We hire out palletizing cells to food and drinks packers, often for a few weeks at a time, so each unit is moved, knocked and run by new operators.
We need a six-axis palletizing robot arm, delivered ready to bolt down, with a vacuum gripper for cartons.

1. We will take 1,000 a year, in the middle of the price range.
2. It carries 180 kg at the flange, tool included, with 2.55 m reach to the wrist centre.
3. Axis speeds, from base to flange, are 110, 90, 90, 190, 140 and 235 degrees/s.
4. It stacks 600 cartons an hour, each 530 x 428 x 245 mm and 16 kg, lying flat. It sets them down within 5 mm.
5. Layers rest 500 to 1,900 mm above the floor, on pallets on roller tracks. Cartons are set down 1.9 to 2.5 m from the robot's centre, anywhere in a 300 degree arc.
6. It stands on the floor within 1.25 m square, on M20 anchors. The whole weighs at most 2,200 kg, for our forklifts.
7. The flange follows ISO 9409-1-160-11-M12, as customers also bring their own tools.
8. It runs from our control cabinet: 400 V servo drives, 24 V, a two-channel stop chain and an RS-422 link. Air is 6 bar.
9. It works indoors at 5 to 40 °C in cardboard dust, two shifts a day for five years.
10. Driving any axis into the end of its travel may cost us a cheap part, never a main one. A trapped person can be freed without drive power. ISO 10218-1 applies.
11. Our fitters change a motor and set zero again on site, without measuring equipment. Position counts survive a year in store.
12. The maker is a machine builder with cutting, welding, sheet metal and assembly shops. It buys from foundries, forges, moulders, extruders, heat treaters, gear and spring makers, and electronics firms.

The designer's answer:

**Loads at the edge of the pallet**

1. The payload weighs 180 x 9.81 = 1,766 N. At full stretch the flange is 2.43 m from the shoulder, which gives 4.3 kN m. With the links' estimated masses it is about 11.4 kN m.
2. Stretched, the arm has about 2,800 kg m² about its upright axis. A peak of 7,700 N m gives 2.75 rad/s², so full speed takes 0.7 s and a 150 degree swing 2.1 s.
3. One carton a trip would leave 6 s, of which two swings take 4.2 s. I carry two, which leaves 12 s.

**Coming down onto the stack**

4. Links of 1,075 mm and, from elbow to wrist, 1,160 mm reach 320 + 1,071 + 1,160 = 2,551 mm with the lower arm leaning 85 degrees.
5. A pedestal lifts the foot by 900 mm. With the foot on the floor, the forearm would rise 16 degrees toward the far carton of the top layer and cut into the near ones. From the pedestal it falls 31 degrees.
6. The pedestal is anchored. The robot's own weight resists tipping with at most 1,975 x 9.81 x 0.562 m = 10.9 kN m, and the shoulder drive peaks at 13 kN m.

**Holding up the arm**

7. The elbow's motor and reducer sit at the elbow. A parallel link would keep their 81 kg low and spare the shoulder 0.85 kN m, but it adds exposed joints to grease on every hire.
8. A spring balancer helps the shoulder. At 85 degrees it gives 47 kN x 0.167 m = 7.9 kN m. A counterweight 0.5 m behind the axis would weigh 1,610 kg and break the mass limit. A drive alone would need twice the rating.
9. Three nested springs share 164 N/mm. One spring of 36 mm wire in the same can would close solid at 261 mm, but only 210 mm is left at full stroke. The nest closes at 186 mm or less, with 630 to 700 MPa in the wire before curvature.
10. The balancer pulls 235 mm beside the frame's wall and twists it with 47 x 0.235 = 11 kN m. A closed column with 20 mm walls stands behind the wall to take this.
11. The lower arm is one hollow ductile iron casting on one side of the shoulder, so the reducers' own bearings form both joints. Its plain shank is at least 300 x 186 mm with 11 mm walls, and sees about 15 MPa at 11.4 kN m. Aluminium would bend more than twice as far.

**Six drives**

Motor torque is at the axis's rated torque, with 80% efficiency in cycloidal reducers and 90% in gears.

| Axis | Steady load, N m | Rated / peak, N m | Ratio | Motor rpm / limit | Motor N m / stall |
|---|---|---|---|---|---|
| 1 | none | 3,100 / 7,700 | 191.35 | 3,508 / 4,200 | 20.3 / 28 |
| 2 | 5,390, estimated, load at flange | 5,400 / 13,000 | 242.73 | 3,641 / 4,200 | 27.8 / 28 |
| 3 | 3,650 from payload and wrist | 4,900 / 12,000 | 270.18 | 4,053 / 4,200 | 22.7 / 28 |
| 4 | 450 with gripper and cartons | 960 / 2,000 | 80.0 | 2,534 / 2,800 | 13.3 / 15 |
| 5 | 450 | 960 / 1,900 | 80.6 | 1,880 / 2,800 | 13.2 / 15 |
| 6 | 34 with one carton | 490 / 1,000 | 81 | 3,173 / 3,500 | 7.6 / 7.5 |

12. Axes 1, 2, 3 and 6 use bought cycloidal reducers with built-in main bearings. The first is hollow, for the cables.
13. Axis 4 has a three-stage spur train beside the forearm tube, which keeps the tube's middle free for cables. The last mesh carries 960 / 0.11 m = 8.7 kN on a 35 mm face, so the gears are case hardened.
14. Axis 5 has a 25:1 bevel gearbox, pinion, idler and wheel. Without the idler, the gearbox would stand 114 mm behind the axis, inside the 135 mm that the tilting unit sweeps. The gearbox sees 298 N m, 590 at peak, against 400 and 650.

**Letting go of one carton at a time**

15. Twenty bellows cups hold each carton. At half a bar they pull 20 x 1,662 mm² x 0.05 = 1.7 kN on a 157 N carton.
16. Each half has its own ejector, suction valve and blow-off, so the cartons can be released separately.
17. The cups' lips lie 120 mm below axis 6. The fork's rounded end reaches 112 mm, so it clears the next carton by 8 mm. Its gauge ear reaches 120 mm when the forearm hangs straight down, so low layers are filled from the far side.

**Cables through turning joints**

18. The harness rises through the 93 mm guide in axis 1, climbs inside the lower arm and runs through the forearm. It is held on both sides of each joint that it crosses. At axis 5 the last lead winds on a drum, so it bends instead of twisting.
19. From the elbow on, tool cable and air run outside, where customers can change them.
20. A board in the base reads six resolvers and counts turns on a battery. A second board has six guarded brake buttons, live only with the cabinet's key switch held.

**Hire damage**

21. Axis 1 ends on a replaceable steel pin. Peak torque puts 7,700 / 0.322 = 23.9 kN on it, about 410 MPa at its socket. A crash at speed bends the pin.
22. Axes 2, 3 and 5 end on polyurethane dampers.
23. Each axis has a pair of 8 mm holes that take a gauge at zero only, or on axis 6, until it has its stop, also a full turn from it.

**Making 1,000 a year**

- Main links: ductile iron, sand cast round cores, then machined. The volume pays for patterns. The usual draft is 1.2 degrees, and seats and joint faces are machined.
- Gear and wrist covers, vacuum chambers: A356, gravity die cast with drafted walls.
- Gears: 16MnCr5, turned, hobbed and case hardened, with ground seats. The teeth are not ground, so they are cut with extra backlash. Eccentrics at the last mesh of axis 4 and at the idler of axis 5 take it up there; the first two meshes of axis 4 keep theirs.
- Rod eye: 42CrMo4, drop forged with 6 degrees of draft. Pins and tool flange are turned from 42CrMo4.
- Springs: coiled, ends ground, shot-peened against fatigue.
- Pedestal: S235 hollow sections and plate, welded. Its four pads are faced together afterwards, which removes weld distortion.
- Lids and connector plate: laser-cut sheet.
- Cable drum: PA12 powder printing, which forms its flanges and tie slots without a mould.
- Bought: motors, reducers, bevel gearbox, bearings, seals, dampers and pneumatics.

**Assembly and service**

1. Weld and face the pedestal; bolt on the base.
2. Build reducer 1 and its centre pipe into the frame, lower them on, and screw up from below. Add motor 1.
3. Fit reducer 2, motor 2 and the lower arm.
4. Build the elbow housing with tube, gears, reducer 3 and both motors; hang it on the arm.
5. Build the wrist on the bench, set its idler, and bolt it to the tube.
6. Hold the balancer's springs with a press tool until its pin and brackets are in; then fit its cap.
7. Fit boards and harness, close covers, fill with oil, set zero, and add the gripper.

With the arm propped, as each motor holds its axis's brake, motors 1 to 4 each come off with four screws, pinion and all. Motor 5 first needs the wrist off the tube, and motor 6 needs the tool flange and its reducer out. A hatch in the tube reaches motor 5's plugs.

**Check against the brief**

Six changes asked for below are not yet in the model that follows: more torque at axis 2, a lower rating for axis 6, thicker motor phases, stops on axes 4 and 6, dampers and lugs sized for axis 2, and another holder for the tool conduit. All hold up its release.

- Volume: the processes suit 1,000 a year; the suppliers' capacity is to be confirmed. Price: not costed; quotes are needed.
- 180 kg: missed until axis 2 has more torque and motors 2 and 3 have thicker phases, and then to be tested. The load's centre may lie at most 0.34 m ahead of the flange, where axis 5 reaches its rated 960 N m. Axis 2 would there bear 5,390 + 1,766 x 0.34 = 5,990 N m, over its 5,400, so it needs a stronger balancer or drive. Motor 6 gives 486 N m, so its axis's rated 490 must come down. The 4 mm² phases bear about 14 A continuously, while motors 2 and 3 draw 18.5 and 15 A at rated torque. These two need thicker phases, sized for those currents inside the bundle, which may call for larger plugs and clamps. Motor 1 draws 13.5 A, so the heat of its phases in the bundle is to be tested. Reach: met, 2.55 m.
- Speeds: gearing meets all six; to be tested under load.
- 600 cartons an hour, 5 mm: to be tested. The frame alone may give 1 mm per kN sideways. Two swings at peak torque every 12 s would heat axis 1 like a steady 7,700 x √(2.8 / 12) = 3,720 N m, over its rated 3,100, so they have to be worked out with the cartons' smaller load.
- Layers and arc: met for cartons in line with the arm, with 340 degrees of turn; cartons turned on the pallet are to be tested. The lowest layer within reach rests at 250 to 325 mm, so a pallet on the bare floor is out of reach.
- Floor space: met, 1,124 of 1,250 mm square over the soles. The hood overhangs higher up.
- Mass: met, 1,830 kg budgeted. The castings may bring it to about 1,975 kg, of 2,200 allowed.
- Flange: met, 11 M12 threads and a pin hole on 160 mm. Air: met, ejectors for 6 bar. Anchors: M20 fits, but their pull has to be worked out. Cabinet: the buyer has to confirm drives of 47 A peak and the buttons' key switch.
- Dust, temperature and five years: to be tested, after sums of gear, bearing and spring life. The harness bends tightly at one end of axis 3, where motor 3's thicker phases will need more room, and the long tool conduit may sag below the cartons, so it needs another holder.
- End stops: missed on axes 4 and 6, which have only the controller's limits. Each needs a trailing stop with a cheap dog that yields before the gears do; its strength has to be worked out, and axis 6 will then turn less than a full turn each way. The other four are to be tested. On axis 2 the payload alone brings 180 x 2.43² x 1.57² / 2 = 1.3 kJ, or 52 kN over a damper's whole 25 mm, so dampers and lugs must first be sized for it.
- Freeing a person: to be tested. The six buttons need the cabinet's 24 V but no drive power, and a released arm may drop or rise. A sign below the buttons therefore has the arm slung from a forklift or strapped down first, whichever keeps it off the person; both have to be tested, with the full load and with none. ISO 10218-1: to be shown by risk assessment and tests.
- Motor change and zero on site: to be tested. A year in store: to be tested; the battery should last about 20 months.

design.py (build123d, millimetres) builds the pieces and their assembly, and ends with product, the parts list, where each made piece names the folder of its shop programs. Its other words: bodies: what moves as one, the first standing still; joins: how the copies of a body hold; joints: a tree, each at 0 in the pose drawn; loops: pins that close a linkage; couples: gears, screws, belts and cables; springs: their two ends; order: each copy with the way it comes from, and how far; show: about six seconds of the product at work; stands: false if it is held, hung or bolted down; mounted: what a wall, door or bench holds; yearly: how many are made in a year; spec: the ratings, loads, sizes and flows of such a product; drives: what moves each axis; tools: tool points with their payload; harnesses: wires and cables with their ends, holds and runs, cut to length. Part 1 of 5:

FILE: design.py
"""Six-axis palletizing arm, 180 kg at 2.55 m, on a welded pedestal, with a vacuum gripper and two cartons.

Each link is drawn in its own frame: X forward, Y to the robot's left, Z up, with the lower arm upright and the upper arm level.
"""
import math
from collections import defaultdict, namedtuple
from contextlib import contextmanager
from functools import cache

from build123d import *


# ---------------------------------------------------------------- axes
SHOULDER = (320, 780)  # axis 2, ahead of axis 1 and above the underside of the foot
LOWER_ARM, ELBOW_RISE, UPPER_ARM, TOOL_FACE = 1075, 200, 1142.5, 200
PEDESTAL_HEIGHT, BASE_TURN = 900, -45
POSE = (-136, -19, 28.5, 79, 88, -102.5)
RANGES = ((-170, 170), (-65, 85), (-180, 70), (-300, 300), (-120, 120), (-360, 360))
SPEEDS, PAYLOAD = (110, 90, 90, 190, 140, 235), 180
TORQUES = ((3100, 7700), (5400, 13000), (4900, 12000), (960, 2000), (960, 1900), (490, 1000))  # N m, rated and peak; on axis 2 the balancer adds to them

# ---------------------------------------------------------------- standard sizes and features
PITCH = {3: 0.5, 4: 0.7, 5: 0.8, 6: 1, 8: 1.25, 10: 1.5, 12: 1.75, 14: 2, 16: 2, 20: 2.5, 24: 3, 27: 2, 13.157: 1.337, 20.955: 1.814}
G_QUARTER, G_HALF = 13.157, 20.955  # ISO 228 pipe threads
CLEAR = {3: 3.4, 4: 4.5, 5: 5.5, 6: 6.6, 8: 9, 10: 11, 12: 13.5, 14: 15.5, 16: 17.5, 20: 22, 24: 26}
WASHERS = {12: (13, 19, 1.5), 16: (17, 25, 3), 24: (25, 44, 4)}  # bore, outside, thickness
LEAD_IN, DRILL_POINT, DRAFT = 0.8, 140, 1.2
PLAIN_LEAD_IN, RING_LEAD_IN, LONG_LEAD_IN = (LEAD_IN, 45), (1.2, 30), (2, 20)  # width and angle; the O-rings of motors and reducers are led in by wider, gentler cones
FIT, PRESS, HOUSED, PILOT = 0.04, 0.02, -0.03, 0.12  # play in a bored seat; a shaft in a bearing (m5); a bearing's housing (N7); play in a large milled seat
CLOSE, SNUG = 0.02, 0.01  # play of a pilot that sets a gear mesh (H6/h5); a ring that is pushed home by hand has this much play, and one that is tapped home is this tight
CENTRE = (0, 0)
CUT = Mode.SUBTRACT

# side: the way the face looks; level: its place along that axis; spots: (y, z) on X, (x, z) on Y, (x, y) on Z.
Holes = namedtuple("Holes", "side level spots d depth kind through sink tip", defaults=("drill", True, None, DRILL_POINT))
Seat = namedtuple("Seat", "side level spot d depth through lead_in", defaults=(False, PLAIN_LEAD_IN))
Slot = namedtuple("Slot", "side level spot angle width length depth")
Round = namedtuple("Round", "start outside inside", defaults=((),))  # steps of (diameter, up to z)
Gear = namedtuple("Gear", "module teeth shift", defaults=(0,))


def tapped(side, level, spots, d, depth, through=False):
    return Holes(side, level, spots, d, depth, "tap", through)


def clear(side, level, spots, d, depth, sink=None):
    return Holes(side, level, spots, CLEAR[d], depth, sink=sink)


def reamed(side, level, spots, d, depth, through=False):
    return Holes(side, level, spots, d, depth, "ream", through)


def datum(side, level, spot, wall=None):
    """A hole for the calibration gauge. Each axis has a pair, one in each link, that takes the gauge at zero only."""
    return reamed(side, level, [spot], 8, wall or 8, bool(wall))


def housing_of(bearing, side, level, spot, depth=None, fit=HOUSED):
    return Seat(side, level, spot, bearing[1] + fit, depth or bearing[2])


def taper(height):
    """What a cast face leans over a height."""
    return height * math.tan(math.radians(DRAFT))


def pilot(row):
    """Diameter and depth of the drill that goes before a tap or a reamer."""
    if row.kind == "tap":
        return round((row.d - PITCH[row.d]) * 10 + 0.01) / 10, row.depth + 2 * PITCH[row.d]
    return (row.d - 0.15, row.depth + 1) if row.kind == "ream" else (row.d, row.depth)


def polar(radius, angle, centre=CENTRE):
    return centre[0] + radius * math.cos(math.radians(angle)), centre[1] + radius * math.sin(math.radians(angle))


def heading(a, b):
    return math.degrees(math.atan2(b[1] - a[1], b[0] - a[0]))


def circle_of(count, d, first=0, centre=CENTRE):
    return [polar(d / 2, first + 360 * k / count, centre) for k in range(count)]


def grid(us, vs):
    return [(u, v) for u in us for v in vs]


def oblong(u0, u1, v0, v1, r=0):
    return [(u0, v0, r), (u1, v0, r), (u1, v1, r), (u0, v1, r)]


def square(side, r=0):
    return oblong(-side / 2, side / 2, -side / 2, side / 2, r)


def swung(corners, angle, centre=CENTRE):
    """The outline turned about its origin and moved to centre."""
    return [(*polar(v, angle + 90, polar(u, angle, centre)), *r) for u, v, *r in corners]


def point(axis, spot, level):
    u, v = spot[:2]
    return Vector({"X": (level, u, v), "Y": (u, level, v), "Z": (u, v, level)}[axis[-1]])


def normal(side):
    return point(side, CENTRE, -1 if side[0] == "-" else 1)


def on(side, level, spot=CENTRE, angle=0):
    """A place on a face: its z points out of the face, its x lies at angle in the face's own coordinates."""
    return Plane(point(side, spot, level), point(side, polar(1, angle), 0), normal(side)).location


def rounded_face(points, radii):
    """A flat face through points, each corner rounded by its radius."""
    turns = []
    for k, (corner, r) in enumerate(zip(points, radii)):
        back, ahead = (points[k - 1] - corner).normalized(), (points[(k + 1) % len(points)] - corner).normalized()
        if r:
            half = math.acos(back.dot(ahead)) / 2
            turns.append((corner + back * (r / math.tan(half)), corner + (back + ahead).normalized() * (r / math.sin(half) - r), corner + ahead * (r / math.tan(half))))
        else:
            turns.append((corner,))
    edges = []
    for turn, following in zip(turns, turns[1:] + turns[:1]):
        if len(turn) == 3:
            edges.append(Edge.make_three_point_arc(*turn))
        if (turn[-1] - following[0]).length > 1e-5:
            edges.append(Edge.make_line(turn[-1], following[0]))
    return Face(Wire(edges))


def sketch(axis, corners, level):
    return rounded_face([point(axis, c, level) for c in corners], [c[2] if len(c) > 2 else 0 for c in corners])


def inset(corners, by):
    """An anticlockwise outline moved inward."""
    moved = []
    for k, (u, v, r) in enumerate(corners):
        here = Vector(u, v)
        into, out = (here - Vector(corners[k - 1][:2])).normalized(), (Vector(corners[(k + 1) % len(corners)][:2]) - here).normalized()
        there = here + Vector(-into.Y - out.Y, into.X + out.X) * (by / (1 + into.dot(out)))
        moved.append((there.X, there.Y, max(r - math.copysign(1, into.cross(out).Z) * by, 3)))
    return moved


BATCHES = []


@contextmanager
def together(mode=Mode.ADD):
    """The features in this block are added to the part, or cut from it, at once."""
    BATCHES.append([])
    yield
    add(BATCHES.pop(), mode=mode)


def feature(solids, mode=Mode.ADD):
    if BATCHES:
        BATCHES[-1] += solids
    else:
        add(list(solids), mode=mode)


def slab(axis, corners, start, end, mode=Mode.ADD, edge=(0, 0), draft=0):
    """An outline extruded along an axis; edge rounds its rims at start and end, and draft narrows it toward the end."""
    face, way = sketch(axis, corners, start), point(axis, CENTRE, end - start)
    if draft:
        body = loft([face, sketch(axis, inset(corners, way.length * math.tan(math.radians(draft))), end)], ruled=True, mode=Mode.PRIVATE).solid()
    else:
        body = extrude(face, way.length, way.normalized(), mode=Mode.PRIVATE).solid()
    for level, r in zip((start, end), edge):
        if r:
            body = body.fillet(r, [e for e in body.edges() if abs((e @ 0.5).dot(normal(axis)) - level) < 1e-4])
    feature(body.solids(), mode)


def turned(axis, profile, spot=CENTRE, mode=Mode.ADD):
    """A profile of (radius, level, corner radius) revolved about an axis through spot."""
    face = rounded_face([point(axis, (spot[0], spot[1] - p[0]), p[1]) for p in profile], [p[2] if len(p) > 2 else 0 for p in profile])
    feature(revolve(face, Axis(point(axis, spot, 0), normal(axis)), mode=Mode.PRIVATE).solids(), mode)


def bosses(axis, d, start, end, spots=(CENTRE,), mode=Mode.ADD):
    feature([Solid.make_cylinder(d / 2, abs(end - start), Plane(on(axis, min(start, end), spot))) for spot in spots], mode)


def plug_of(steps):
    """The room of a hole: (radius, depth) from its mouth down."""
    outline = [(0, steps[0][1]), *steps] + ([(0, steps[-1][1])] if steps[-1][0] else [])
    return Solid.revolve(Face(Wire.make_polygon([(r, 0, -depth) for r, depth in outline])), 360, Axis.Z)


def bore(*seats):
    """Bored seats, each with a lead-in."""
    for seat in seats:
        r, (width, angle) = seat.d / 2, seat.lead_in
        feature([on(seat.side, seat.level, seat.spot) * plug_of([(r + width, 0), (r, width / math.tan(math.radians(angle))), (r, seat.depth)])], CUT)


def ring_lead_in(seat):
    """The cone at the far end of a through seat, where a spigot with an O-ring comes in."""
    r, (width, angle) = seat.d / 2, RING_LEAD_IN
    feature([on(seat.side, seat.level, seat.spot) * plug_of([(r, seat.depth - width / math.tan(math.radians(angle))), (r + width, seat.depth)])], CUT)


def drill(*rows):
    """Drilled, tapped and reamed holes; blind ones end in the drill's point."""
    rooms = []
    for row in rows:
        d, deep = pilot(row)
        steps = [(row.sink[0] / 2, -1), (row.sink[0] / 2, row.sink[1]), (row.d / 2, row.sink[1])] if row.sink else [(row.d / 2, -1)]
        steps.append((row.d / 2, row.depth + row.through))
        if not row.through:
            steps += [(d / 2, row.depth), (d / 2, deep)] if d < row.d else []
            steps.append((0, deep + d / 2 / math.tan(math.radians(row.tip / 2))))
        room = plug_of(steps)
        rooms += [on(row.side, row.level, spot) * room for spot in row.spots]
    feature(rooms, CUT)


def contour(start, steps, inside=False, toothed=None):
    """(radius, z) along a stepped shaft or bore, with a lead-in on every outer corner but those of a toothed diameter."""
    points, way = [], 1 if inside else -1
    for k, (d, end) in enumerate(steps):
        for z, other, ahead in ((start, k - 1, 1), (end, k + 1, -1)):
            drop = way * (steps[other][0] - d) / 2 if 0 <= other < len(steps) else d
            edge = 0 if d == toothed or drop < 0 else min(LEAD_IN, max(drop - 0.7, 0.3))
            points += [(d / 2 + way * edge, z), (d / 2, z + ahead * edge)][::ahead] if edge > 0 else [(d / 2, z)]
        start = end
    return [p for p, before in zip(points, [None] + points) if before is None or math.dist(p, before) > 1e-6]


def stepped(piece, toothed=None):
    end = piece.outside[-1][1]
    within = contour(piece.start, piece.inside, True) if piece.inside else [(0, piece.start), (0, end)]
    turned("Z", contour(piece.start, piece.outside, toothed=toothed) + within[::-1])


def tip_d(gear):
    return gear.module * (gear.teeth + 2 + 2 * gear.shift)


def centres(a, b):
    return a.module * (a.teeth + b.teeth) / 2


PRESSURE_ANGLE = 20
BACKLASH = 0.04  # modules a gear: the flanks are not ground, so they leave room for the quench, and eccentrics take up what is left


def root_d(gear):
    return tip_d(gear) - 4.5 * gear.module


def toothed_rim(gear, start, end):
    """Involute teeth, one of them on +X, on a rim that reaches 1 below their roots."""
    angle, pitch = math.radians(PRESSURE_ANGLE), gear.module * gear.teeth / 2
    base, root, tip = pitch * math.cos(angle), root_d(gear) / 2, tip_d(gear) / 2
    involute = lambda a: math.tan(a) - a
    thick = gear.module * (math.pi / 2 + 2 * gear.shift * math.tan(angle) - BACKLASH) / (2 * pitch) + involute(angle)
    half = lambda r: math.degrees(thick - involute(math.acos(min(base / r, 1))))
    first, step = max(base, root), 360 / gear.teeth
    at = lambda r, a: point("Z", polar(r, a), start)
    tooth = [Edge.make_three_point_arc(at(tip, -half(tip)), at(tip, 0), at(tip, half(tip))),
             Edge.make_three_point_arc(at(root, half(root)), at(root, step / 2), at(root, step - half(root)))]
    for side in (-1, 1):
        for shares in ((0, 0.1, 0.3), (0.3, 0.62, 1)) if root < base else ((0, 0.5, 1),):
            tooth.append(Edge.make_three_point_arc(*[at(r, side * half(r)) for r in (first + (tip - first) * f for f in shares)]))
        if root < base:
            tooth.append(Edge.make_line(at(root, side * half(root)), at(base, side * half(base))))
    outline = Wire([edge.rotate(Axis.Z, k * step) for k in range(gear.teeth) for edge in tooth])
    extrude(Face(outline, [Wire.make_circle(root - 1, Plane.XY.offset(start))]), end - start, (0, 0, 1))


def make_round(piece, *rows):
    """A turned piece with its holes."""
    with BuildPart() as part:
        stepped(piece)
        if rows:
            drill(*rows)
    return part.part


def make_plate(outline, thickness, *rows, windows=()):
    """A flat piece lying on z = 0."""
    with BuildPart() as part:
        slab("Z", outline, 0, thickness)
        for window in windows:
            slab("Z", window, 0, thickness, CUT)
        if rows:
            drill(*rows)
    return part.part


GASKET_SHEET, GASKET, FOAM_SHEET, FOAM = 1, 0.8, 3, 2  # as cut and as squeezed: rubber between machined faces, sponge under sheet and on cast faces
Gasket = namedtuple("Gasket", "outline window spots sheet")


def make_gasket(gasket):
    return make_plate(gasket.outline, gasket.sheet, clear("+Z", gasket.sheet, gasket.spots, 6, gasket.sheet), windows=[gasket.window])


# ---------------------------------------------------------------- standard parts
HEADS = {3: (5.5, 2.5), 4: (7, 3), 5: (8.5, 4), 6: (10, 5), 8: (13, 6), 10: (16, 8), 12: (18, 10), 14: (21, 12), 16: (24, 14), 24: (36, 19)}


def hexagon(across):
    return circle_of(6, across / math.cos(math.radians(30)))


@cache
def make_screw(d, length):
    """ISO 4762, class 12.9 unless named otherwise, set with thread locker."""
    head, key = HEADS[d]
    with BuildPart() as part:
        turned("Z", [(0, -length), (d / 2 - 0.5, -length), (d / 2, 0.5 - length), (d / 2, 0), (head / 2, 0), (head / 2, 0.9 * d), (head / 2 - 0.1 * d, d), (0, d)])
        slab("Z", hexagon(key), 0.45 * d, d, CUT)
    return part.part


@cache
def make_ring(inner, outer, width):
    with BuildPart() as part:
        turned("Z", oblong(inner / 2, outer / 2, 0, width))
    return part.part


@cache
def make_race(size, outer, ribs=0):
    """The inner or the outer ring of a rolling bearing; the rolling elements go with the outer one, and ribs of the inner one locate them."""
    d, outside, width = size
    split, rib = d + 0.32 * (outside - d), 0.05 * (outside - d)
    with BuildPart() as part:
        add(make_ring(split + 0.2, outside, width) if outer else make_ring(d, split, width))
        for face, inward in ((0, 1), (width, -1))[:ribs]:
            turned("Z", oblong(d / 2, split / 2 + rib + 0.1 * outer, face, face + inward * (2.5 + 0.05 * outer)), mode=CUT if outer else Mode.ADD)
    return part.part


@cache
def make_o_ring(d, cord):
    with BuildPart() as part:
        Torus((d + cord) / 2, cord / 2)
    return part.part


@cache
def make_lip_seal(d, outside, width):
    r, rim = d / 2, outside / 2
    with BuildPart() as part:
        turned("Z", [(r + 1, 0), (rim, 0), (rim, width), (rim - 2.5, width), (rim - 2.5, 2.5), (r + 3, 2.5), (r + 3, width - 2), (r - 0.3, width - 2), (r - 0.3, width - 4)])
    return part.part


SnapRing = namedtuple("SnapRing", "seat groove edge thick")  # diameters of the shaft or bore, of the groove's floor and of the ring's free edge
GROOVE_PLAY = 0.1


def make_snap_ring(ring):
    """As it lies in its groove."""
    inner, outer = sorted(ring[1:3])
    with BuildPart() as part:
        turned("Z", oblong(inner / 2, outer / 2, 0, ring.thick))
        slab("Z", oblong(0, outer, -3, 3), 0, ring.thick, CUT)
    return part.part


def snap_groove(ring, start):
    inner, outer = sorted(ring[1:3])
    turned("Z", oblong(inner / 2, outer / 2, start, start + ring.thick + GROOVE_PLAY), mode=CUT)


def make_wiper(d, outside, width, height):
    r = d / 2
    with BuildPart() as part:
        turned("Z", [(r + 1.5, 0), (outside / 2, 0), (outside / 2, width), (r + 2.5, width), (r + 0.7, height), (r - 0.3, height), (r + 1.5, width - 2)])
    return part.part


def make_set_screw(d, length):
    with BuildPart() as part:
        turned("Z", [(0, -length), (d / 2 - 0.7, -length), (d / 2, 0.7 - length), (d / 2, 0), (0, 0)])
        slab("Z", hexagon(d / 2), -2, 0, CUT)
    return part.part


@cache
def make_dowel(d, length):
    return make_round(Round(0, [(d, length)]))


def make_diamond_pin(d, length, neck, head, land):
    """It is pressed in up to the neck. The head bears on two lands, at +Y and -Y, and leaves its hole free along X."""
    r, waist = head / 2, land / 2 + head / 2 * math.tan(math.radians(30))
    with BuildPart() as part:
        turned("Z", [(0, 0), (d / 2 - LEAD_IN, 0), (d / 2, LEAD_IN), (d / 2, neck), (r, neck), (r, length - LEAD_IN), (r - LEAD_IN, length), (0, length)])
        for angle in (0, 180):
            slab("Z", swung([(land / 2, r), (waist, 0), (land / 2, -r), (d, -r), (d, r)], angle), neck, length, CUT)
    return part.part


PLUGS = {G_HALF: ("Oil plug", "magnetic oil plug DIN 908 G1/2 with sealing ring", Round(-10, [(G_HALF, 0), (26, 4)]), 10),
         G_QUARTER: ("Taper plug", "taper plug DIN 906 R1/4 with thread sealant", Round(-8, [(G_QUARTER, 2)]), 7)}


def make_plug(body, key):
    top = body.outside[-1][1]
    with BuildPart() as part:
        stepped(body)
        slab("Z", hexagon(key), top - 6, top, CUT)
    return part.part


def make_grease_nipple():
    with BuildPart() as part:
        turned("Z", [(0, -5.5), (3, -5.5), (3, 3), (2.3, 5.5), (3.25, 7.5), (1.8, 10), (0, 10)])
        slab("Z", hexagon(7), 0, 3)
    return part.part


def make_sealing_cap(d, width):
    with BuildPart() as part:
        turned("Z", [(0, width), (d / 2, width), (d / 2, 0), (d / 2 - 2, 0), (d / 2 - 2, width - 2), (0, width - 2)])
    return part.part


ARM_DAMPER, WRIST_DAMPER = (40, 25, 8), (40, 15, 8)  # diameter, height, stud


@cache
def make_damper(d, height, stud):
    with BuildPart() as part:
        turned("Z", [(0, -1.5 * stud), (stud / 2, -1.5 * stud), (stud / 2, 0), (d / 2, 0), (d / 2 - 1, height, 4), (0, height)])
    return part.part


ClampSize = namedtuple("ClampSize", "name bore length height spacing screw plate", defaults=(0,))
LARGE_CLAMP, SMALL_CLAMP = ClampSize("Large clamp", 30, 71, 58, 52, 70, 3), ClampSize("Small clamp", 13, 42, 26, 26, 35)
TRUNK_CLAMP, MIDDLE_CLAMP = LARGE_CLAMP._replace(name="Trunk clamp", bore=36), ClampSize("Middle clamp", 29, 59, 42, 40, 55, 3)
ARM_CLAMP, WRIST_CLAMP, CLAMP_WIDTH = SMALL_CLAMP._replace(name="Arm clamp", bore=16, plate=3), SMALL_CLAMP._replace(name="Wrist clamp", bore=11.5), 30
Clamp = namedtuple("Clamp", "size side level spot angle")  # the cable runs at angle in the face


def clamp_spots(clamp):
    return [polar(clamp.size.spacing / 2, clamp.angle + turn, clamp.spot) for turn in (90, -90)]


def clamp_holes(clamp, wall=None):
    return tapped(clamp.side, clamp.level, clamp_spots(clamp), 6, wall or clamp.size.screw - clamp.size.height - clamp.size.plate + 2, bool(wall))


@cache
def make_clamp(size):
    """Both halves and the cover plate, if it has one; the screws are spaced to DIN 3015."""
    top = size.height + size.plate
    with BuildPart() as part:
        slab("X", oblong(-size.length / 2, size.length / 2, 0, top, 3), -CLAMP_WIDTH / 2, CLAMP_WIDTH / 2)
        bosses("X", size.bore, -CLAMP_WIDTH, CLAMP_WIDTH, [(0, size.height / 2)], CUT)
        drill(clear("+Z", top, circle_of(2, size.spacing, 90), 6, top))
    return part.part


# ---------------------------------------------------------------- servo motors (flange on z = 0, shaft toward +z)
Motor = namedtuple("Motor", "name side corner length flange spigot circle screw shaft shank o_ring")
MAIN_MOTOR = Motor("Main motor", 150, 25, 275, 14, 94, 155, 10, 35, 20, (89.5, 3))
WRIST_MOTOR = Motor("Wrist motor", 110, 18, 240, 12, 72, 115, 8, 25, 15, (67.5, 3))
FLANGE_MOTOR = Motor("Flange motor", 100, 28, 200, 10, 72, 108, 6, 20, 12, (67.5, 3))
OUTLET_Z, TIE_Z, LEAD_X, TIE_X = -199, -156, 52.5, 58.5  # the flange motor's plugs lie along its side, behind a bridge for a cable tie
SPIGOT_HEIGHT, SHAFT_END, SHANK_LENGTH, SHANK_FLAT = 10, 12, 30, 1.5
MOTOR_COVER, RESOLVER_D = 10, 52


def motor_spots(motor, centre=CENTRE):
    return circle_of(4, motor.circle, 45, centre)


def motor_stack(motor):
    """Diameter of the stator, and from and to of stator, rear bearing, brake and resolver."""
    spans = [(round(-motor.length * a), round(-motor.length * b)) for a, b in ((0.62, 0.13), (0.69, 0.65), (0.84, 0.69), (0.94, 0.87))]
    return motor.circle - HEADS[motor.screw][0] - 9, *spans


def motor_sockets(motor):
    """The socket for power and brake, and the one for the resolver: side, level of the mouth, spot."""
    if motor == MAIN_MOTOR:
        return [("+X", motor.side / 2 + 12, (y, z - motor.length)) for y, z in ((-14, 46), (22, 20))]
    if motor == WRIST_MOTOR:
        return [("-Z", -motor.length - 12, spot) for spot in ((0, -15), (22, 14))]
    return [("+Z", OUTLET_Z, (LEAD_X, y)) for y in (-7.5, 10)]


def motor_sections(motor):
    """The outlines of the fluted shell and of the connection box."""
    half, notch = motor.side / 2, motor_spots(motor)[0][0] - HEADS[motor.screw][0] / 2 - 1.5
    corner = lambda h: [(h, notch, 3), (notch, notch, motor.screw), (notch, h, 3)]
    flutes = [(half - deep, side * 0.5 * notch + v) for side in (-1, 1) for deep, v in ((3, -5), (6, -3), (6, 3), (3, 5))]
    return [[c for a in (0, 90, 180, 270) for c in swung(quarter, a)] for quarter in (flutes + corner(half - 3), corner(half))]


def round_sockets(motor):
    for (side, level, spot), d in zip(motor_sockets(motor), (23 if motor == MAIN_MOTOR else 17, 12)):
        bosses(side[-1], d, level, level - math.copysign(13, level), [spot])


def plug_room(motor, top):
    slab("Z", oblong(motor.side / 2 - 3, motor.side / 2 + 1, -17.5, 17.5), OUTLET_Z, top, CUT)


@cache
def make_motor_housing(motor):
    half, (shell, end) = motor.side / 2, motor_sections(motor)
    stator, _, bearing, _, resolver = motor_stack(motor)
    box, lid, race, (ring, cord) = round(-0.76 * motor.length), MOTOR_COVER - motor.length, motor.shaft * 0.9, motor.o_ring
    spigot = (motor.spigot - CLOSE) / 2
    with BuildPart() as part:
        slab("Z", square(motor.side, motor.corner), -motor.flange, 0)
        drill(clear("+Z", 0, motor_spots(motor), motor.screw, motor.flange))
        with together():
            turned("Z", [(0, 0), (spigot, 0), (spigot, 3), (ring / 2, 3), (ring / 2, 4.2 + cord), (spigot, 4.2 + cord), (spigot, SPIGOT_HEIGHT), (0, SPIGOT_HEIGHT)])
            slab("Z", shell, box, -motor.flange)
            slab("Z", end, lid, box)  # connection box
            if motor == FLANGE_MOTOR:
                slab("Y", [(half - 4, TIE_Z - 6), (half + 2.5, TIE_Z - 6), (half + 2.5, TIE_Z + 6), (half - 4, TIE_Z + 6), (half - 4, TIE_Z + 2.5), (half + 0.5, TIE_Z + 2.5),
                           (half + 0.5, TIE_Z - 2.5), (half - 4, TIE_Z - 2.5)], -3, 3)
            if motor == MAIN_MOTOR:
                round_sockets(motor)
        if motor == FLANGE_MOTOR:
            plug_room(motor, box)
        turned("Z", [(0, SPIGOT_HEIGHT), (motor.shaft / 2 + 0.2, SPIGOT_HEIGHT), (motor.shaft / 2 + 0.2, 0), (race, 0), (race, -motor.flange), (stator / 2, -motor.flange),
                     (stator / 2, bearing[1]), (race, bearing[1]), (race, bearing[0]), (stator / 2, bearing[0]), (stator / 2, resolver[1]),
                     (RESOLVER_D / 2, resolver[1]), (RESOLVER_D / 2, lid), (0, lid)], mode=CUT)
    return part.part


@cache
def make_motor_cover(motor):
    """With its captive screws. While it is off, an anvil reaches the shaft's rear end through the resolver."""
    lid = MOTOR_COVER - motor.length
    with BuildPart() as part:
        slab("Z", inset(motor_sections(motor)[1], 1), -motor.length, lid)
        bosses("Z", RESOLVER_D - 0.2, lid, lid + 1.5)  # spigot
        bosses("Z", 8, -motor.length - 3, -motor.length, circle_of(4, motor.side - 20))
        if motor == WRIST_MOTOR:
            round_sockets(motor)
        if motor == FLANGE_MOTOR:
            slab("Z", oblong(motor.side / 2 - 4, LEAD_X + 5.5, -17.5, 17.5, 2), OUTLET_Z - 8, OUTLET_Z)
            plug_room(motor, lid)
    return part.part


@cache
def make_motor_stator(motor):
    d, (low, high), *_ = motor_stack(motor)
    gap, turns = 0.3 * d, 0.1 * d
    with BuildPart() as part:
        turned("Z", oblong(gap, d / 2, low + turns, high - turns))
        turned("Z", oblong(gap + 2, d / 2 - 4, low, high, 3))  # end turns
    return part.part


def shank_room(motor, mode, play=0.0):
    """The pinion's shank, with its driving flat, in the end of the motor's shaft."""
    r = motor.shank / 2 + play
    add(Solid.make_cylinder(r, SHANK_LENGTH, Plane.XY.offset(SHAFT_END - SHANK_LENGTH))
        - Solid.make_box(r, 2 * r, SHANK_LENGTH / 2, Plane((motor.shank / 2 - SHANK_FLAT, -r, SHAFT_END - SHANK_LENGTH))), mode=mode)


@cache
def make_motor_rotor(motor):
    d, (low, high), _, brake, resolver = motor_stack(motor)
    with BuildPart() as part:
        bosses("Z", motor.shaft, resolver[0], SHAFT_END)
        bosses("Z", 0.6 * d - 1.6, low + 0.1 * d, high - 0.1 * d)  # magnets
        bosses("Z", 0.75 * d, brake[0] + 5.3, brake[0] + 9.7)  # friction disc
        shank_room(motor, CUT)
    return part.part


@cache
def make_motor_brake(motor):
    d, _, _, (low, high), _ = motor_stack(motor)
    with BuildPart() as part:
        turned("Z", oblong(motor.shaft / 2 + 2, d / 2 - 3, low, high))
        bosses("Z", 0.75 * d + 2, low + 5, low + 10, mode=CUT)
    return part.part


def make_motor_resolver(motor):
    low, high = motor_stack(motor)[4]
    return make_ring(motor.shaft + 1, RESOLVER_D, high - low)


def make_motor_bearing(motor):
    low, high = motor_stack(motor)[2]
    return make_ring(motor.shaft + 0.1, motor.shaft * 1.8, high - low)


# ---------------------------------------------------------------- cycloidal reducers (case flange on z = 0, output toward +z)
Reducer = namedtuple("Reducer", "name ratio pins outside spigot back flange face output circle count screw o_ring hollow cranks sun out_screw out_spots")
PIN_ANGLE = 192.7  # where the balancer's pin lies on the lower arm
REDUCER_1 = Reducer("Reducer 1", 191.35, 60, 440, 386, 30, 60, 80, 330, 412, 16, 12, (380.6, 3.53), 112, 116, 74, 16, tuple(circle_of(12, 250, 15)))
REDUCER_2 = Reducer("Reducer 2", 242.73, 49, 400, 348, 45, 40, 85, 300, 374, 32, 12, (339.3, 5.7), 0, 82, 14, 16,
                    tuple(polar(r, PIN_ANGLE + 45 + 90 * k + a) for k in range(4) for r, a in ((128, -16), (128, 0), (128, 16), (88, -13), (88, 13))))
REDUCER_3 = Reducer("Reducer 3", 270.176, 52, 330, 282, 36, 40, 70, 240, 308, 24, 12, (276, 3.53), 0, 66, 11, 12, tuple(circle_of(21, 206) + circle_of(12, 140, 15)))
REDUCER_6 = Reducer("Reducer 6", 81, 40, 190, 158, 18, 24, 42, 130, 175, 8, 8, (152, 3.53), 0, 39, 13, 14, tuple(circle_of(6, 72, 30)))
CASE_RING_Z = -12  # the O-ring lies past the lead-in of its seat
CENTRE_GEAR, PINION_1 = Gear(2, 152), Gear(2, 28)
CENTRE_GEAR_SPAN, CENTRE_BEARING, CENTRE_BEARING_Z, CENTRE_COLLAR = (-66, -42), (110, 140, 16), -63, 3
PIPE_CLIP, GEAR_CLIP = SnapRing(CENTRE_BEARING[0], 108, 116, 2), SnapRing(CENTRE_BEARING[1], 142.2, 132.2, 2.5)  # they locate both rings of the centre gear's bearing
DRAIN_RADIUS, DRAIN_ANGLE, DRAIN_D, DRAIN_RING = 144, 150, 8, (10, 2)  # the oil of axis 1 leaves through the carrier and the base


def cycloid(unit):
    """Radius of the pin circle, radius of a pin, throw of the cranks."""
    r = 0.44 * unit.spigot
    return r, 1.5 * r / unit.pins, 0.65 * r / unit.pins


def layers(unit):
    """From and to of planet gears, hold flange, the two discs and the output flange."""
    depth = unit.back + unit.face
    return [(round(a * depth - unit.back, 1), round(b * depth - unit.back, 1)) for a, b in ((0, 0.1), (0.11, 0.3), (0.31, 0.46), (0.47, 0.62), (0.63, 1))]


def main_bearing(unit):
    low, high = layers(unit)[1]
    return round(0.8 * unit.spigot), round(0.92 * unit.spigot), high - low


def case_spots(unit, centre=CENTRE):
    return circle_of(unit.count, unit.circle, 180 / unit.count, centre)


def case_seat(unit, side, level, spot=CENTRE, depth=None):
    return Seat(side, level, spot, unit.spigot, depth or unit.back + 2, lead_in=LONG_LEAD_IN)


def out_depth(unit):
    return {12: 26, 14: 21, 16: 28}[unit.out_screw]


@cache
def make_reducer_case(unit):
    r, pin, _ = cycloid(unit)
    _, hold, _, _, out = layers(unit)
    (ring, cord), (_, race, width), nose = unit.o_ring, main_bearing(unit), unit.face - 7
    with BuildPart() as part:
        turned("Z", [(race / 2, -unit.back), (unit.spigot / 2 - 1, -unit.back), ((unit.spigot - CLOSE) / 2, 1 - unit.back), ((unit.spigot - CLOSE) / 2, 0), (unit.outside / 2, 0),
                     (unit.outside / 2, unit.flange), (unit.spigot / 2, unit.flange), (unit.spigot / 2, nose), (unit.output / 2 + 0.3, nose),
                     (unit.output / 2 + 0.3, out[0] + width), (race / 2, out[0] + width), (race / 2, out[0]), (r, out[0]), (r, hold[1]), (race / 2, hold[1])])
        bosses("Z", 2 * pin, hold[1], out[0], circle_of(unit.pins, 2 * r))
        turned("Z", oblong(ring / 2, unit.spigot / 2, CASE_RING_Z - 0.63 * cord, CASE_RING_Z + 0.63 * cord), mode=CUT)
        drill(clear("+Z", unit.flange, case_spots(unit), unit.screw, unit.flange))
    return part.part


@cache
def make_reducer_carrier(unit):
    r = cycloid(unit)[0]
    _, hold, _, _, out = layers(unit)
    journal, _, width = main_bearing(unit)
    with BuildPart() as part:
        bosses("Z", journal - 0.2, *hold)
        bosses("Z", 0.34 * r, hold[1], out[0], circle_of(3, 2 * unit.cranks, 60))
        bosses("Z", journal - 0.2, *out)
        bosses("Z", unit.output - FIT, out[0] + width + 0.3, unit.face)
        bosses("Z", 0.18 * r + 0.2, hold[0], out[0] + 5, circle_of(3, 2 * unit.cranks), CUT)
        if unit.hollow:
            bosses("Z", unit.hollow, -unit.back, unit.face, mode=CUT)
            bosses("Z", unit.hollow + 8, unit.face - PIPE_RING_ROOM, unit.face, mode=CUT)
            bosses("Z", DRAIN_D, out[0], unit.face, [polar(DRAIN_RADIUS, -DRAIN_ANGLE)], CUT)
            bosses("Z", DRAIN_RING[0] + 2 * DRAIN_RING[1], unit.face - 0.75 * DRAIN_RING[1], unit.face, [polar(DRAIN_RADIUS, -DRAIN_ANGLE)], CUT)
        for row in carrier_holes(unit):
            bosses("Z", row.d, unit.face - row.depth, unit.face, row.spots, CUT)
    return part.part


def carrier_holes(unit):
    return [tapped("+Z", unit.face, unit.out_spots, unit.out_screw, out_depth(unit))] + [tapped("+Z", unit.face, PIPE_HOLES.spots, 6, 14)] * bool(unit.hollow)


@cache
def make_reducer_disc(unit):
    """One lobe fewer than the case has pins. The second disc is the same piece turned over."""
    r, pin, throw = cycloid(unit)
    low, high = layers(unit)[2]
    lobes, rim = unit.pins - 1, []
    for k in range(10 * lobes):
        t = 36 * k / lobes
        centre = Vector(polar(r, t)) - Vector(polar(throw, unit.pins * t))
        outward = (Vector(polar(r, t)) - Vector(polar(throw * unit.pins, unit.pins * t))).normalized()
        rim.append((centre - outward * (pin + 0.25)).rotate(Axis.Z, 90 / lobes))
    flanks = [Edge.make_spline((rim + rim[:1])[10 * k:10 * k + 11]) for k in range(lobes)]
    with BuildPart() as part:
        extrude(Face(Wire(flanks)).moved(Pos(0, 0, (low - high) / 2)), high - low, (0, 0, 1))
        bosses("Z", 0.3 * r + 0.3, low - high, high - low, circle_of(3, 2 * unit.cranks), CUT)
        bosses("Z", 0.34 * r + 2 * throw + 1, low - high, high - low, circle_of(3, 2 * unit.cranks, 60), CUT)
        bosses("Z", (unit.hollow or 0.3 * r) + 8, low - high, high - low, mode=CUT)
    return part.part


@cache
def make_reducer_crank(unit):
    """Crankshaft with its two eccentrics and its planet gear, drawn at the pitch circle."""
    r, _, throw = cycloid(unit)
    planet, _, first, second, out = layers(unit)
    with BuildPart() as part:
        bosses("Z", 0.18 * r, planet[0], out[0] + 4.8)
        bosses("Z", 2 * (unit.cranks - unit.sun) - 0.6, *planet)
        bosses("Z", 0.3 * r, *first, [(0, -throw)])
        bosses("Z", 0.3 * r, *second, [(0, throw)])
    return part.part


@cache
def make_input_gear(unit, motor, gap):
    """In the motor's frame; gap is from the motor's flange to the reducer's."""
    with BuildPart() as part:
        bosses("Z", 2 * unit.sun, SHAFT_END, gap + layers(unit)[0][1])
        shank_room(motor, Mode.ADD, 0.01)
    return part.part


@cache
def make_centre_gear():
    low, high = CENTRE_GEAR_SPAN
    top, shoulder = low - CENTRE_COLLAR, CENTRE_BEARING_Z + CENTRE_BEARING[2]
    with BuildPart() as part:
        bosses("Z", root_d(CENTRE_GEAR) - 2, low, high)
        bosses("Z", 2 * REDUCER_1.sun, high, layers(REDUCER_1)[0][1])
        bosses("Z", CENTRE_BEARING[1] + 12, top, low)
        bosses("Z", PIPE_CLIP.edge + 2, top, 0, mode=CUT)  # passes over the lower snap ring of the pipe
        bosses("Z", CENTRE_BEARING[1] + HOUSED, top, shoulder, mode=CUT)
        bosses("Z", CENTRE_BEARING[1] - 10, top, shoulder + PIPE_CLIP.thick + 1.5, mode=CUT)
        snap_groove(GEAR_CLIP, CENTRE_BEARING_Z - GEAR_CLIP.thick - GROOVE_PLAY)
        toothed_rim(CENTRE_GEAR, low, high)
    return part.part


@cache
def make_axis_1_pinion():
    low, high = (MOTOR_1_Z - CASE_1_Z + z for z in CENTRE_GEAR_SPAN)
    with BuildPart() as part:
        bosses("Z", root_d(PINION_1) - 2, low, high)
        bosses("Z", MAIN_MOTOR.shaft, SHAFT_END, low)
        shank_room(MAIN_MOTOR, Mode.ADD, 0.01)
        toothed_rim(PINION_1, low, high)
    return part.part


# ---------------------------------------------------------------- pedestal
PEDESTAL_SIDE, TOP_THICK, PAD_THICK, SOLE_THICK = 1020, 30, 17, 20  # the pads are faced to one plane after welding
LEG, BEAM, BOX_WALL, BOX_CORNER = (200, 200), (160, 120), 6, 12
LEG_AT = (PEDESTAL_SIDE - LEG[0]) / 2 - 8
TOP_Z = PEDESTAL_HEIGHT - PAD_THICK - TOP_THICK
LEG_LENGTH, BEAM_LENGTH = TOP_Z - SOLE_THICK, 2 * LEG_AT - LEG[0]
FOOT_CIRCLE, FOOT_PAIR = 800, 7.5
FOOT_BOLTS = [polar(FOOT_CIRCLE / 2, 45 + 90 * k + a) for k in range(4) for a in (-FOOT_PAIR, FOOT_PAIR)]
TOP_OUTLINE, TOP_WINDOW = square(PEDESTAL_SIDE, 15), square(440, 100)
TOP_HOLES = tapped("+Z", TOP_THICK, swung(FOOT_BOLTS, BASE_TURN), 24, TOP_THICK, True)
PAD_OUTLINE = oblong(310, 450, -120, 120, 10)
PAD_HOLES = clear("+Z", PAD_THICK, [polar(FOOT_CIRCLE / 2, a) for a in (-FOOT_PAIR, FOOT_PAIR)], 24, PAD_THICK)
SLEEVE_D, SLEEVE_DEPTH = 45, 14  # guide sleeves round two opposite bolts locate the foot
PAD_SEAT = Seat("+Z", PAD_THICK, PAD_HOLES.spots[0], SLEEVE_D, SLEEVE_DEPTH)
GUIDE_SLEEVE = Round(-SLEEVE_DEPTH, [(SLEEVE_D - FIT, SLEEVE_DEPTH - 1)], [(CLEAR[24], SLEEVE_DEPTH - 1)])
SOLE_OUTLINE = square(320, 15)
SOLE_HOLES = clear("+Z", SOLE_THICK, grid((-128, 128), (-128, 128)), 20, SOLE_THICK)


def make_box_tube(size, length):
    """EN 10219 hollow section."""
    outline = oblong(-size[0] / 2, size[0] / 2, -size[1] / 2, size[1] / 2, BOX_CORNER)
    return make_plate(outline, length, windows=[inset(outline, BOX_WALL)])


def make_pedestal_leg():
    return make_box_tube(LEG, LEG_LENGTH)


def make_pedestal_beam():
    return make_box_tube(BEAM, BEAM_LENGTH)


def make_pedestal_top():
    return make_plate(TOP_OUTLINE, TOP_THICK, TOP_HOLES, windows=[TOP_WINDOW])


def make_pedestal_pad():
    return machined(make_plate(PAD_OUTLINE, PAD_THICK), [PAD_SEAT], [PAD_HOLES])


def make_guide_sleeve():
    return make_round(GUIDE_SLEEVE)


def make_pedestal_sole():
    return make_plate(SOLE_OUTLINE, SOLE_THICK, SOLE_HOLES)


# ---------------------------------------------------------------- base
FOOT_REAR, FOOT_FRONT, FOOT_HALF, FOOT_TOP = -730, 377, 360, 86
FOOT_PAD, FOOT_RELIEF, CASE_1_Z = (210, 360), 3, 345
CARRIER_1_Z = CASE_1_Z - REDUCER_1.face
NECK_TOP, NECK_CEILING, NECK_BORE, SPOT_FACE = CARRIER_1_Z + 5, 230, 170, 2
HOOD_REAR, HOOD_TOP, HOOD_FLOOR, HOOD_BLEND, BOSS_TOP = FOOT_REAR + 3, 213, 9, 12, 30
FOOT_OUTLINE = [(-470, -FOOT_HALF, 15), (FOOT_FRONT, -FOOT_HALF, 170), (FOOT_FRONT, FOOT_HALF, 170), (-470, FOOT_HALF, 15)]
NECK = [(0, 60), (345, 60), (345, FOOT_TOP - 1), (216, 118, 16), (214, 165, 10), (180, 172, 14), (178, 212, 25), (216, 242, 8), (216, NECK_TOP - 4), (212, NECK_TOP), (0, NECK_TOP)]
NECK_ROOM = [(0, 0), (200, 0), (196, 146, 12), (162, 156, 12), (160, NECK_CEILING, 12), (0, NECK_CEILING)]
HOOD_SIDE = [(HOOD_REAR, 0), (-415, 0), (-415, 70), (-470, HOOD_TOP), (HOOD_REAR, HOOD_TOP)]
HOOD_ROOM, HOOD_WINDOW = oblong(-709, -488, -342, 342, 15), oblong(-305, 305, 40, 188, 12)
HOOD_HOLLOW = [(-709, HOOD_FLOOR), (-480, HOOD_FLOOR, 5), (-480, 83, 4), (-431, 83, 6), (-473, 192, 6), (-717, 192, 3), (-717, 48, 3), (-709, 40)]
FOOT_POCKETS = [[(215 * u, 12 * v, 8), (358 * u, 12 * v, 8), (358 * u, 190 * v, 8), (262 * u, 205 * v, 8), (168 * u, 140 * v, 8)] for u, v in grid((1,), (1, -1))] + \
               [[(12 * u, 215 * v, 8), (12 * u, 342 * v, 8), (190 * u, 342 * v, 8), (205 * u, 262 * v, 8), (140 * u, 168 * v, 8)] for u, v in grid((1, -1), (1, -1))] + \
               [[(-205, 78 * v, 8), (-470, 78 * v, 8), (-470, 342 * v, 8), (-362, 342 * v, 8), (-358, 195 * v, 8), (-262, 205 * v, 8), (-168, 140 * v, 8)] for v in (1, -1)]
STOP_AT, STOP_SOCKET_TOP, STOP_SHANK, STOP_CORE, STOP_BOSS = (0, 322), 130, (50, 95), 44, 372
GAUGE_POST_AT, GAUGE_POST_TOP = (-284, 0), NECK_TOP - 2
BASE_CLAMP = Clamp(TRUNK_CLAMP, "+Z", BOSS_TOP, (-512, 0), 0)
# A wall across the tunnel, with a gland, shuts the electrics bay off from the neck, and a plate closes the neck from below
TUNNEL, TUNNEL_WALL = oblong(-60, 60, HOOD_FLOOR, 146, 14), (-426, -414)
GLAND_AT, GLAND_OUTLINE, GLAND_THICK, GLAND_SPOTS = (0, BOSS_TOP + TRUNK_CLAMP.height / 2), oblong(-54, 54, -28, 28, 8), 20, grid((-44, 44), (0,))
GLAND_WINDOW, GLAND_HOLES = swung(oblong(-30, 30, -21.5, 21.5, 12), 0, GLAND_AT), tapped("-X", TUNNEL_WALL[0], swung(GLAND_SPOTS, 0, GLAND_AT), 6, TUNNEL_WALL[1] - TUNNEL_WALL[0], True)
BOTTOM_D, BOTTOM_THICK, BOTTOM_THREADS = 436, 2, tapped("-Z", FOOT_RELIEF, circle_of(4, 420, 45), 6, 14)
LID_SPOTS = grid((-718, -479), (-330, -198, -66, 66, 198, 330))
PANEL_SPOTS = grid((-322, -161, 0, 161, 322), (28, 196))
SMB_AT, SMB_SIZE, BOARD_THICK, STANDOFF, STANDOFF_D = (-600, -235), (110, 170), 1.6, 25, 7.1
SMB_SPOTS = grid((-49, 49), (-79, 0, 79))
BATTERY_AT, BATTERY_SPOTS = (-560, -105), [(-48, 0), (48, 0)]
EARTH_HOLE, EARTH_STUD = tapped("+Z", BOSS_TOP, [(-590, 90)], 6, 12), Round(-9, [(6, 0), (14, 4), (6, 16)])
BASE_SEATS = [Seat("+Z", NECK_TOP, CENTRE, REDUCER_1.output + PILOT, NECK_TOP - CARRIER_1_Z), Seat("+Z", STOP_SOCKET_TOP, STOP_AT, *STOP_SHANK),
              *(Seat("-Z", 0, spot, SLEEVE_D, SLEEVE_DEPTH) for spot in FOOT_BOLTS[::4])]
BASE_HOLES = [clear("+Z", FOOT_TOP, FOOT_BOLTS, 24, FOOT_TOP, (48, 6)),
              clear("-Z", NECK_CEILING, REDUCER_1.out_spots, 16, CARRIER_1_Z - NECK_CEILING, (28, SPOT_FACE)),
              tapped("+Z", HOOD_TOP, LID_SPOTS, 6, 12)]
BASE_JIG_HOLES = [tapped("-X", HOOD_REAR, PANEL_SPOTS, 6, 11), clamp_holes(BASE_CLAMP),
                  tapped("+Z", BOSS_TOP, swung(SMB_SPOTS, 0, SMB_AT) + swung(BATTERY_SPOTS, 0, BATTERY_AT), 4, 10),
                  tapped("+Y", STOP_BOSS, [(0, STOP_SOCKET_TOP - 50)], 10, STOP_BOSS - STOP_AT[1] - STOP_SHANK[0] / 2, True), EARTH_HOLE, GLAND_HOLES, BOTTOM_THREADS,
                  datum("-X", -296, (0, 256)), Holes("+Z", CARRIER_1_Z, [polar(DRAIN_RADIUS, DRAIN_ANGLE)], DRAIN_D, 14, through=False, tip=118),
                  *(tapped(side, sign * FOOT_HALF, [(-170, 25)], 10, 18, True) for side, sign in (("+Y", 1), ("-Y", -1)))]  # for the transport brackets
DRAIN = Rot(0, 0, DRAIN_ANGLE) * on("+X", NECK[7][0], (0, CARRIER_1_Z - 11))
OIL_PORT = tapped("+Z", 0, [CENTRE], G_QUARTER, 10)
DRAIN_WAY = Holes("+Z", 0, [CENTRE], DRAIN_D, NECK[7][0] - DRAIN_RADIUS + 2, through=False, tip=118)

def foot_rooms():
    """What the core of the foot leaves open."""
    turned("Z", NECK_ROOM)
    turned("Z", [(218, 66, 4), (322, 66, 3), (322, 77, 3), (218, 103, 6)])
    for pocket in FOOT_POCKETS:
        slab("Z", pocket, 0, FOOT_TOP - 13)
    slab("Z", oblong(66, 174, 300, 340, 8), 60, STOP_SOCKET_TOP - 18)
    for angle in (45, 135, 225, 315):
        slab("Z", swung([(222, -6, 3), (368, -34, 8), (368, -14, 3), (420, -14, 8), (420, 14, 8), (368, 14, 3), (368, 34, 8), (222, 6, 3)], angle), 0, FOOT_TOP - 16)
    bosses("Z", 40, 0, 42, FOOT_BOLTS)
    slab("X", TUNNEL, TUNNEL_WALL[1], -120)
    bosses("Z", NECK_BORE, NECK_CEILING, NECK_TOP)


def hood_rooms():
    """The electrics bay."""
    slab("Z", HOOD_ROOM, HOOD_FLOOR, HOOD_TOP)
    slab("Y", HOOD_HOLLOW, -347, 347)
    slab("X", TUNNEL, -500, TUNNEL_WALL[0])
    slab("X", GLAND_WINDOW, *TUNNEL_WALL)
    slab("X", HOOD_WINDOW, HOOD_REAR, -700)


@cache
def base_casting():
    with BuildPart() as part:
        slab("Y", HOOD_SIDE, -FOOT_HALF, FOOT_HALF)
        slab("Z", oblong(2 * FOOT_REAR, 0, -FOOT_HALF, FOOT_HALF, 20), 0, NECK_TOP, Mode.INTERSECT, draft=DRAFT)
        fillet([e for e in part.edges() if e.center().X > HOOD_SIDE[3][0] and abs(e.center().Y) > 1], HOOD_BLEND)
        with together():
            slab("Z", FOOT_OUTLINE, 0, FOOT_TOP, edge=(0, 9), draft=DRAFT)
            turned("Z", NECK)
            slab("X", [(-76, 40), (76, 40), (72, 160, 25), (-72, 160, 25)], -480, -150)  # cable tunnel
            slab("Z", oblong(-75, 190, 285, FOOT_HALF - 4, 12), 70, STOP_SOCKET_TOP - 4, edge=(0, 5), draft=DRAFT)
            slab("Z", swung(oblong(-14, 14, -20, 20, 7), 0, GAUGE_POST_AT), 150, GAUGE_POST_TOP, edge=(0, 3), draft=DRAFT)  # post for the calibration gauge
        with together(CUT):
            foot_rooms()
            hood_rooms()
            slab("Z", oblong(FOOT_REAR, -FOOT_PAD[1], -FOOT_HALF, FOOT_HALF), 0, FOOT_RELIEF)  # it stands on four pads
            for angle in (0, 90):
                slab("Z", swung(oblong(FOOT_REAR, -FOOT_REAR, -FOOT_PAD[0], FOOT_PAD[0]), angle), 0, FOOT_RELIEF)
        with together():
            bosses("Z", 10, HOOD_FLOOR, BOSS_TOP, BASE_JIG_HOLES[2].spots)
            bosses("Z", 18, HOOD_FLOOR, BOSS_TOP, EARTH_HOLE.spots)
            slab("Z", oblong(-60, 60, 270, STOP_BOSS + 1.5, 30), FOOT_RELIEF, STOP_SOCKET_TOP, edge=(0, 3), draft=DRAFT)  # socket of the stop pin
            slab("Z", swung(oblong(-17, 17, -38, 38, 6), 0, BASE_CLAMP.spot), HOOD_FLOOR, BOSS_TOP)
        bosses("Z", STOP_CORE, 0, STOP_SOCKET_TOP, [STOP_AT], CUT)
    return part.part


def machined(casting, seats, rows, places=()):
    """A casting with its seats bored and its holes drilled; places pairs a row with the slanted face on which it stands."""
    with BuildPart() as part:
        add(casting)
        with together(CUT):
            bore(*seats)
            drill(*rows)
        for row, place in places:
            with Locations(place):
                drill(row)
    return part.part


BASE_PLACES = [(OIL_PORT, DRAIN), (DRAIN_WAY, DRAIN)]


def make_base():
    return machined(base_casting(), BASE_SEATS, BASE_HOLES + BASE_JIG_HOLES, BASE_PLACES)


BOTTOM_HOLES = [clear("+Z", BOTTOM_THICK, BOTTOM_THREADS.spots, 6, BOTTOM_THICK), Holes("+Z", BOTTOM_THICK, [CENTRE], 6, BOTTOM_THICK)]  # the middle one lets water out


def make_bottom_plate():
    with BuildPart() as part:
        bosses("Z", BOTTOM_D, 0, BOTTOM_THICK)
        drill(*BOTTOM_HOLES)
    return part.part


def make_cable_gland():
    """Both halves of the frame, with the insert squeezed round the harness."""
    return make_plate(GLAND_OUTLINE, GLAND_THICK, clear("+Z", GLAND_THICK, GLAND_SPOTS, 6, GLAND_THICK), Holes("+Z", GLAND_THICK, [CENTRE], TRUNK_CLAMP.bore, GLAND_THICK))


LID_THICK, LID_OUTLINE = 3, oblong(FOOT_REAR, -470, 4 - FOOT_HALF, FOOT_HALF - 4, HOOD_BLEND)
LID_GASKET = Gasket(oblong(HOOD_REAR, -470, 5 - FOOT_HALF, FOOT_HALF - 5, HOOD_BLEND), HOOD_ROOM, LID_SPOTS, FOAM_SHEET)


def make_hood_lid():
    return make_plate(LID_OUTLINE, LID_THICK, clear("+Z", LID_THICK, LID_SPOTS, 6, LID_THICK))


def make_lid_gasket():
    return make_gasket(LID_GASKET)


# The connector plate is drawn as seen from inside the hood: x to the robot's left, y up
PANEL_THICK, PANEL_OUTLINE = 4, oblong(-340, 340, 14, HOOD_TOP - 1, 5)
POWER_AT, POWER_SPOTS = (0, 95), grid((-65, 65), (-17.5, 17.5))  # cut-out and holes of a size 24 B bulkhead housing
POWER_WINDOW = swung(oblong(-56, 56, -18, 18, 3), 0, POWER_AT)
SIGNAL_AT, TOOL_SOCKET_AT, AIR_AT = (-235, 140), (-130, 140), (-115, 75)
RELEASE_AT, RELEASE_SIZE = (200, 115), (170, 90)
RELEASE_SPOTS = grid((-79, 0, 79), (-39, 39))
BUTTONS, BUTTON_D = [(-62.5 + 25 * k, 20) for k in range(6)], 16
SIGN_AT, SIGN_SIZE, SIGN_THICK = (200, 80), (170, 78), 1.5  # below the brake buttons
SIGN_SPOTS = grid((-77, 77), (-31, 31))
PANEL_GASKET = Gasket(PANEL_OUTLINE, HOOD_WINDOW, PANEL_SPOTS, FOAM_SHEET)
PANEL_HOLES = [clear("+Z", PANEL_THICK, PANEL_SPOTS, 6, PANEL_THICK), Holes("+Z", PANEL_THICK, [SIGNAL_AT, TOOL_SOCKET_AT, AIR_AT], 20.5, PANEL_THICK),
               Holes("+Z", PANEL_THICK, swung(BUTTONS, 0, RELEASE_AT), BUTTON_D + 0.2, PANEL_THICK),
               Holes("+Z", PANEL_THICK, swung(RELEASE_SPOTS, 0, RELEASE_AT), STANDOFF_D - 0.1, PANEL_THICK)]  # the standoffs clinch themselves in
PANEL_THREADS = tapped("+Z", PANEL_THICK, swung(POWER_SPOTS, 0, POWER_AT) + swung(SIGN_SPOTS, 0, SIGN_AT), 4, PANEL_THICK, True)


def make_connector_plate():
    return make_plate(PANEL_OUTLINE, PANEL_THICK, *PANEL_HOLES, PANEL_THREADS, windows=[POWER_WINDOW])


def make_plate_gasket():
    return make_gasket(PANEL_GASKET)


def make_brake_button():
    """Its collar guards the sunken cap; its pins are soldered into the board behind it."""
    with BuildPart() as part:
        turned("Z", [(0, -STANDOFF), (7, -STANDOFF), (7, -12), (BUTTON_D / 2, -12), (BUTTON_D / 2, 0), (11, 0), (11, 7, 1), (9, 7), (9, 3), (8.5, 3), (8.5, 6, 1.5), (0, 6)])
    return part.part


def make_brake_sign():
    return make_plate(oblong(-SIGN_SIZE[0] / 2, SIGN_SIZE[0] / 2, -SIGN_SIZE[1] / 2, SIGN_SIZE[1] / 2, 5), SIGN_THICK, clear("+Z", SIGN_THICK, SIGN_SPOTS, 4, SIGN_THICK))


def make_power_socket():
    with BuildPart() as part:
        slab("Z", oblong(-71, 71, -23, 23, 4), 0, 4)
        slab("Z", oblong(-60, 60, -21.5, 21.5, 5), 4, 29)
        slab("Z", oblong(-56, 56, -18, 18, 3), 12, 29, CUT)
        slab("Z", oblong(-52, 52, -17, 17, 2), -18, 24)
        drill(clear("+Z", 4, POWER_SPOTS, 4, 4))
    return part.part


@cache
def make_bulkhead(d, way):
    """A round panel socket or air coupling with an M20 x 1.5 shank."""
    with BuildPart() as part:
        stepped(Round(-16, [(20, 0), (d, 24)], [(way, 24)]))
        slab("Z", hexagon(27), 0, 5)
        bosses("Z", way, 0, 5, mode=CUT)
    return part.part


@cache
def make_panel_nut(d, across, height):
    return make_plate(hexagon(across), height, Holes("+Z", height, [CENTRE], d, height))


@cache
def make_standoff():
    return make_ring(4, STANDOFF_D, STANDOFF)


def make_board(size, spots):
    return make_plate(oblong(-size[0] / 2, size[0] / 2, -size[1] / 2, size[1] / 2), BOARD_THICK, Holes("+Z", BOARD_THICK, spots, 4.3, BOARD_THICK))


def make_measurement_board():
    return make_board(SMB_SIZE, SMB_SPOTS)


def make_brake_release_board():
    return make_board(RELEASE_SIZE, RELEASE_SPOTS)


def make_battery():
    with BuildPart() as part:
        slab("Z", oblong(-55, 55, -12, 12, 5), 0, 2)
        slab("X", oblong(-20, 20, 0, 22, 9), -36, 36)
        drill(clear("+Z", 2, BATTERY_SPOTS, 4, 2))
    return part.part


# The pin stands on the floor of its socket and bears the drive's peak torque; in a crash at speed it bends above the socket, and is changed.
SHANK_RADIUS = STOP_SHANK[0] / 2 - 0.05
STOP_PIN = [(0, -STOP_SHANK[1]), (SHANK_RADIUS - 1, -STOP_SHANK[1]), (SHANK_RADIUS, 1 - STOP_SHANK[1]), (SHANK_RADIUS, 3), (31, 28), (31, 36), (20, 150), (20, 208), (18, 210), (0, 210)]


def make_stop_pin():
    with BuildPart() as part:
        turned("Z", STOP_PIN)
    return part.part


DECK_TOP, PIPE_SEAL = 436, (110, 130, 12)
PIPE_LENGTH, PIPE_BORE = DECK_TOP + 2 - CARRIER_1_Z, 100
PIPE_TRACK = PIPE_SEAL[0] - 0.2  # the seal's ground track, which the bearing passes without touching
PIPE_RING, PIPE_RING_ROOM = (REDUCER_1.hollow, 3), 2.3
CENTRE_PIPE = Round(-15, [(150, 0), (REDUCER_1.hollow - 2 * FIT, 14), (CENTRE_BEARING[0] + PRESS, PIPE_LENGTH - 24), (PIPE_TRACK, PIPE_LENGTH)], [(PIPE_BORE, PIPE_LENGTH)])
PIPE_GROOVES = [CASE_1_Z - CENTRE_BEARING_Z - CARRIER_1_Z - z for z in (CENTRE_BEARING[2] + PIPE_CLIP.thick + GROOVE_PLAY, 0)]
PIPE_HOLES = clear("-Z", CENTRE_PIPE.start, circle_of(4, 132, 45), 6, -CENTRE_PIPE.start)
CABLE_GUIDE = Round(-30, [(PIPE_BORE - 0.4, 0), (108, 4)], [(93, 4)])  # hangs in the top of the pipe, captive under the wall of the frame


def make_centre_pipe():
    with BuildPart() as part:
        stepped(CENTRE_PIPE)
        for start in PIPE_GROOVES:
            snap_groove(PIPE_CLIP, start)
        drill(PIPE_HOLES)
    return part.part


def make_cable_guide():
    return make_round(CABLE_GUIDE)


# ---------------------------------------------------------------- frame
RING_BOTTOM, RING_RADIUS, RING_RIBS, CHAMBER_TOP = 277, 296, 24, 418
DECK_BOTTOM, WALL_JOINT = 388, 46  # the mould parts under the deck, and the two cores that form the wall meet in its middle
MOTOR_1_AT, MOTOR_1_Z, MOTOR_1_FACE, PLINTH_TOP = (0, centres(CENTRE_GEAR, PINION_1)), 450, 200, 453
CASE_2_Y, MOTOR_2_Y, WALL_Y = 10, 92, (29, 60)
SHOULDER_FLOOR = MOTOR_2_Y - 30
BALANCER_Y, TRUNNION, TRUNNION_HALF, BRACKET_THICK, BRACKET_REACH, BRACKET_BOLTS = -190, (-303, 640), 182, 50, 71, 84
POST_X, POST_TOP = TRUNNION[0] + BRACKET_REACH, TRUNNION[1] + 106
BRACKET_YS = [BALANCER_Y + side * (TRUNNION_HALF + BRACKET_THICK / 2) for side in (1, -1)]
RING = [(0, CASE_1_Z), (226, CASE_1_Z), (228, DECK_BOTTOM), (268, DECK_BOTTOM), (272, RING_BOTTOM), (RING_RADIUS - 5, RING_BOTTOM), (RING_RADIUS - 2, RING_BOTTOM + 3), (RING_RADIUS, 366),
        (301.5, 371), (302, DECK_BOTTOM), (301.5, 408, 8), (0, 408)]
FLUTE = [(-20, RING_BOTTOM - 10, 0), (20, RING_BOTTOM - 10, 0), (18, 356, 12), (-18, 356, 12)]
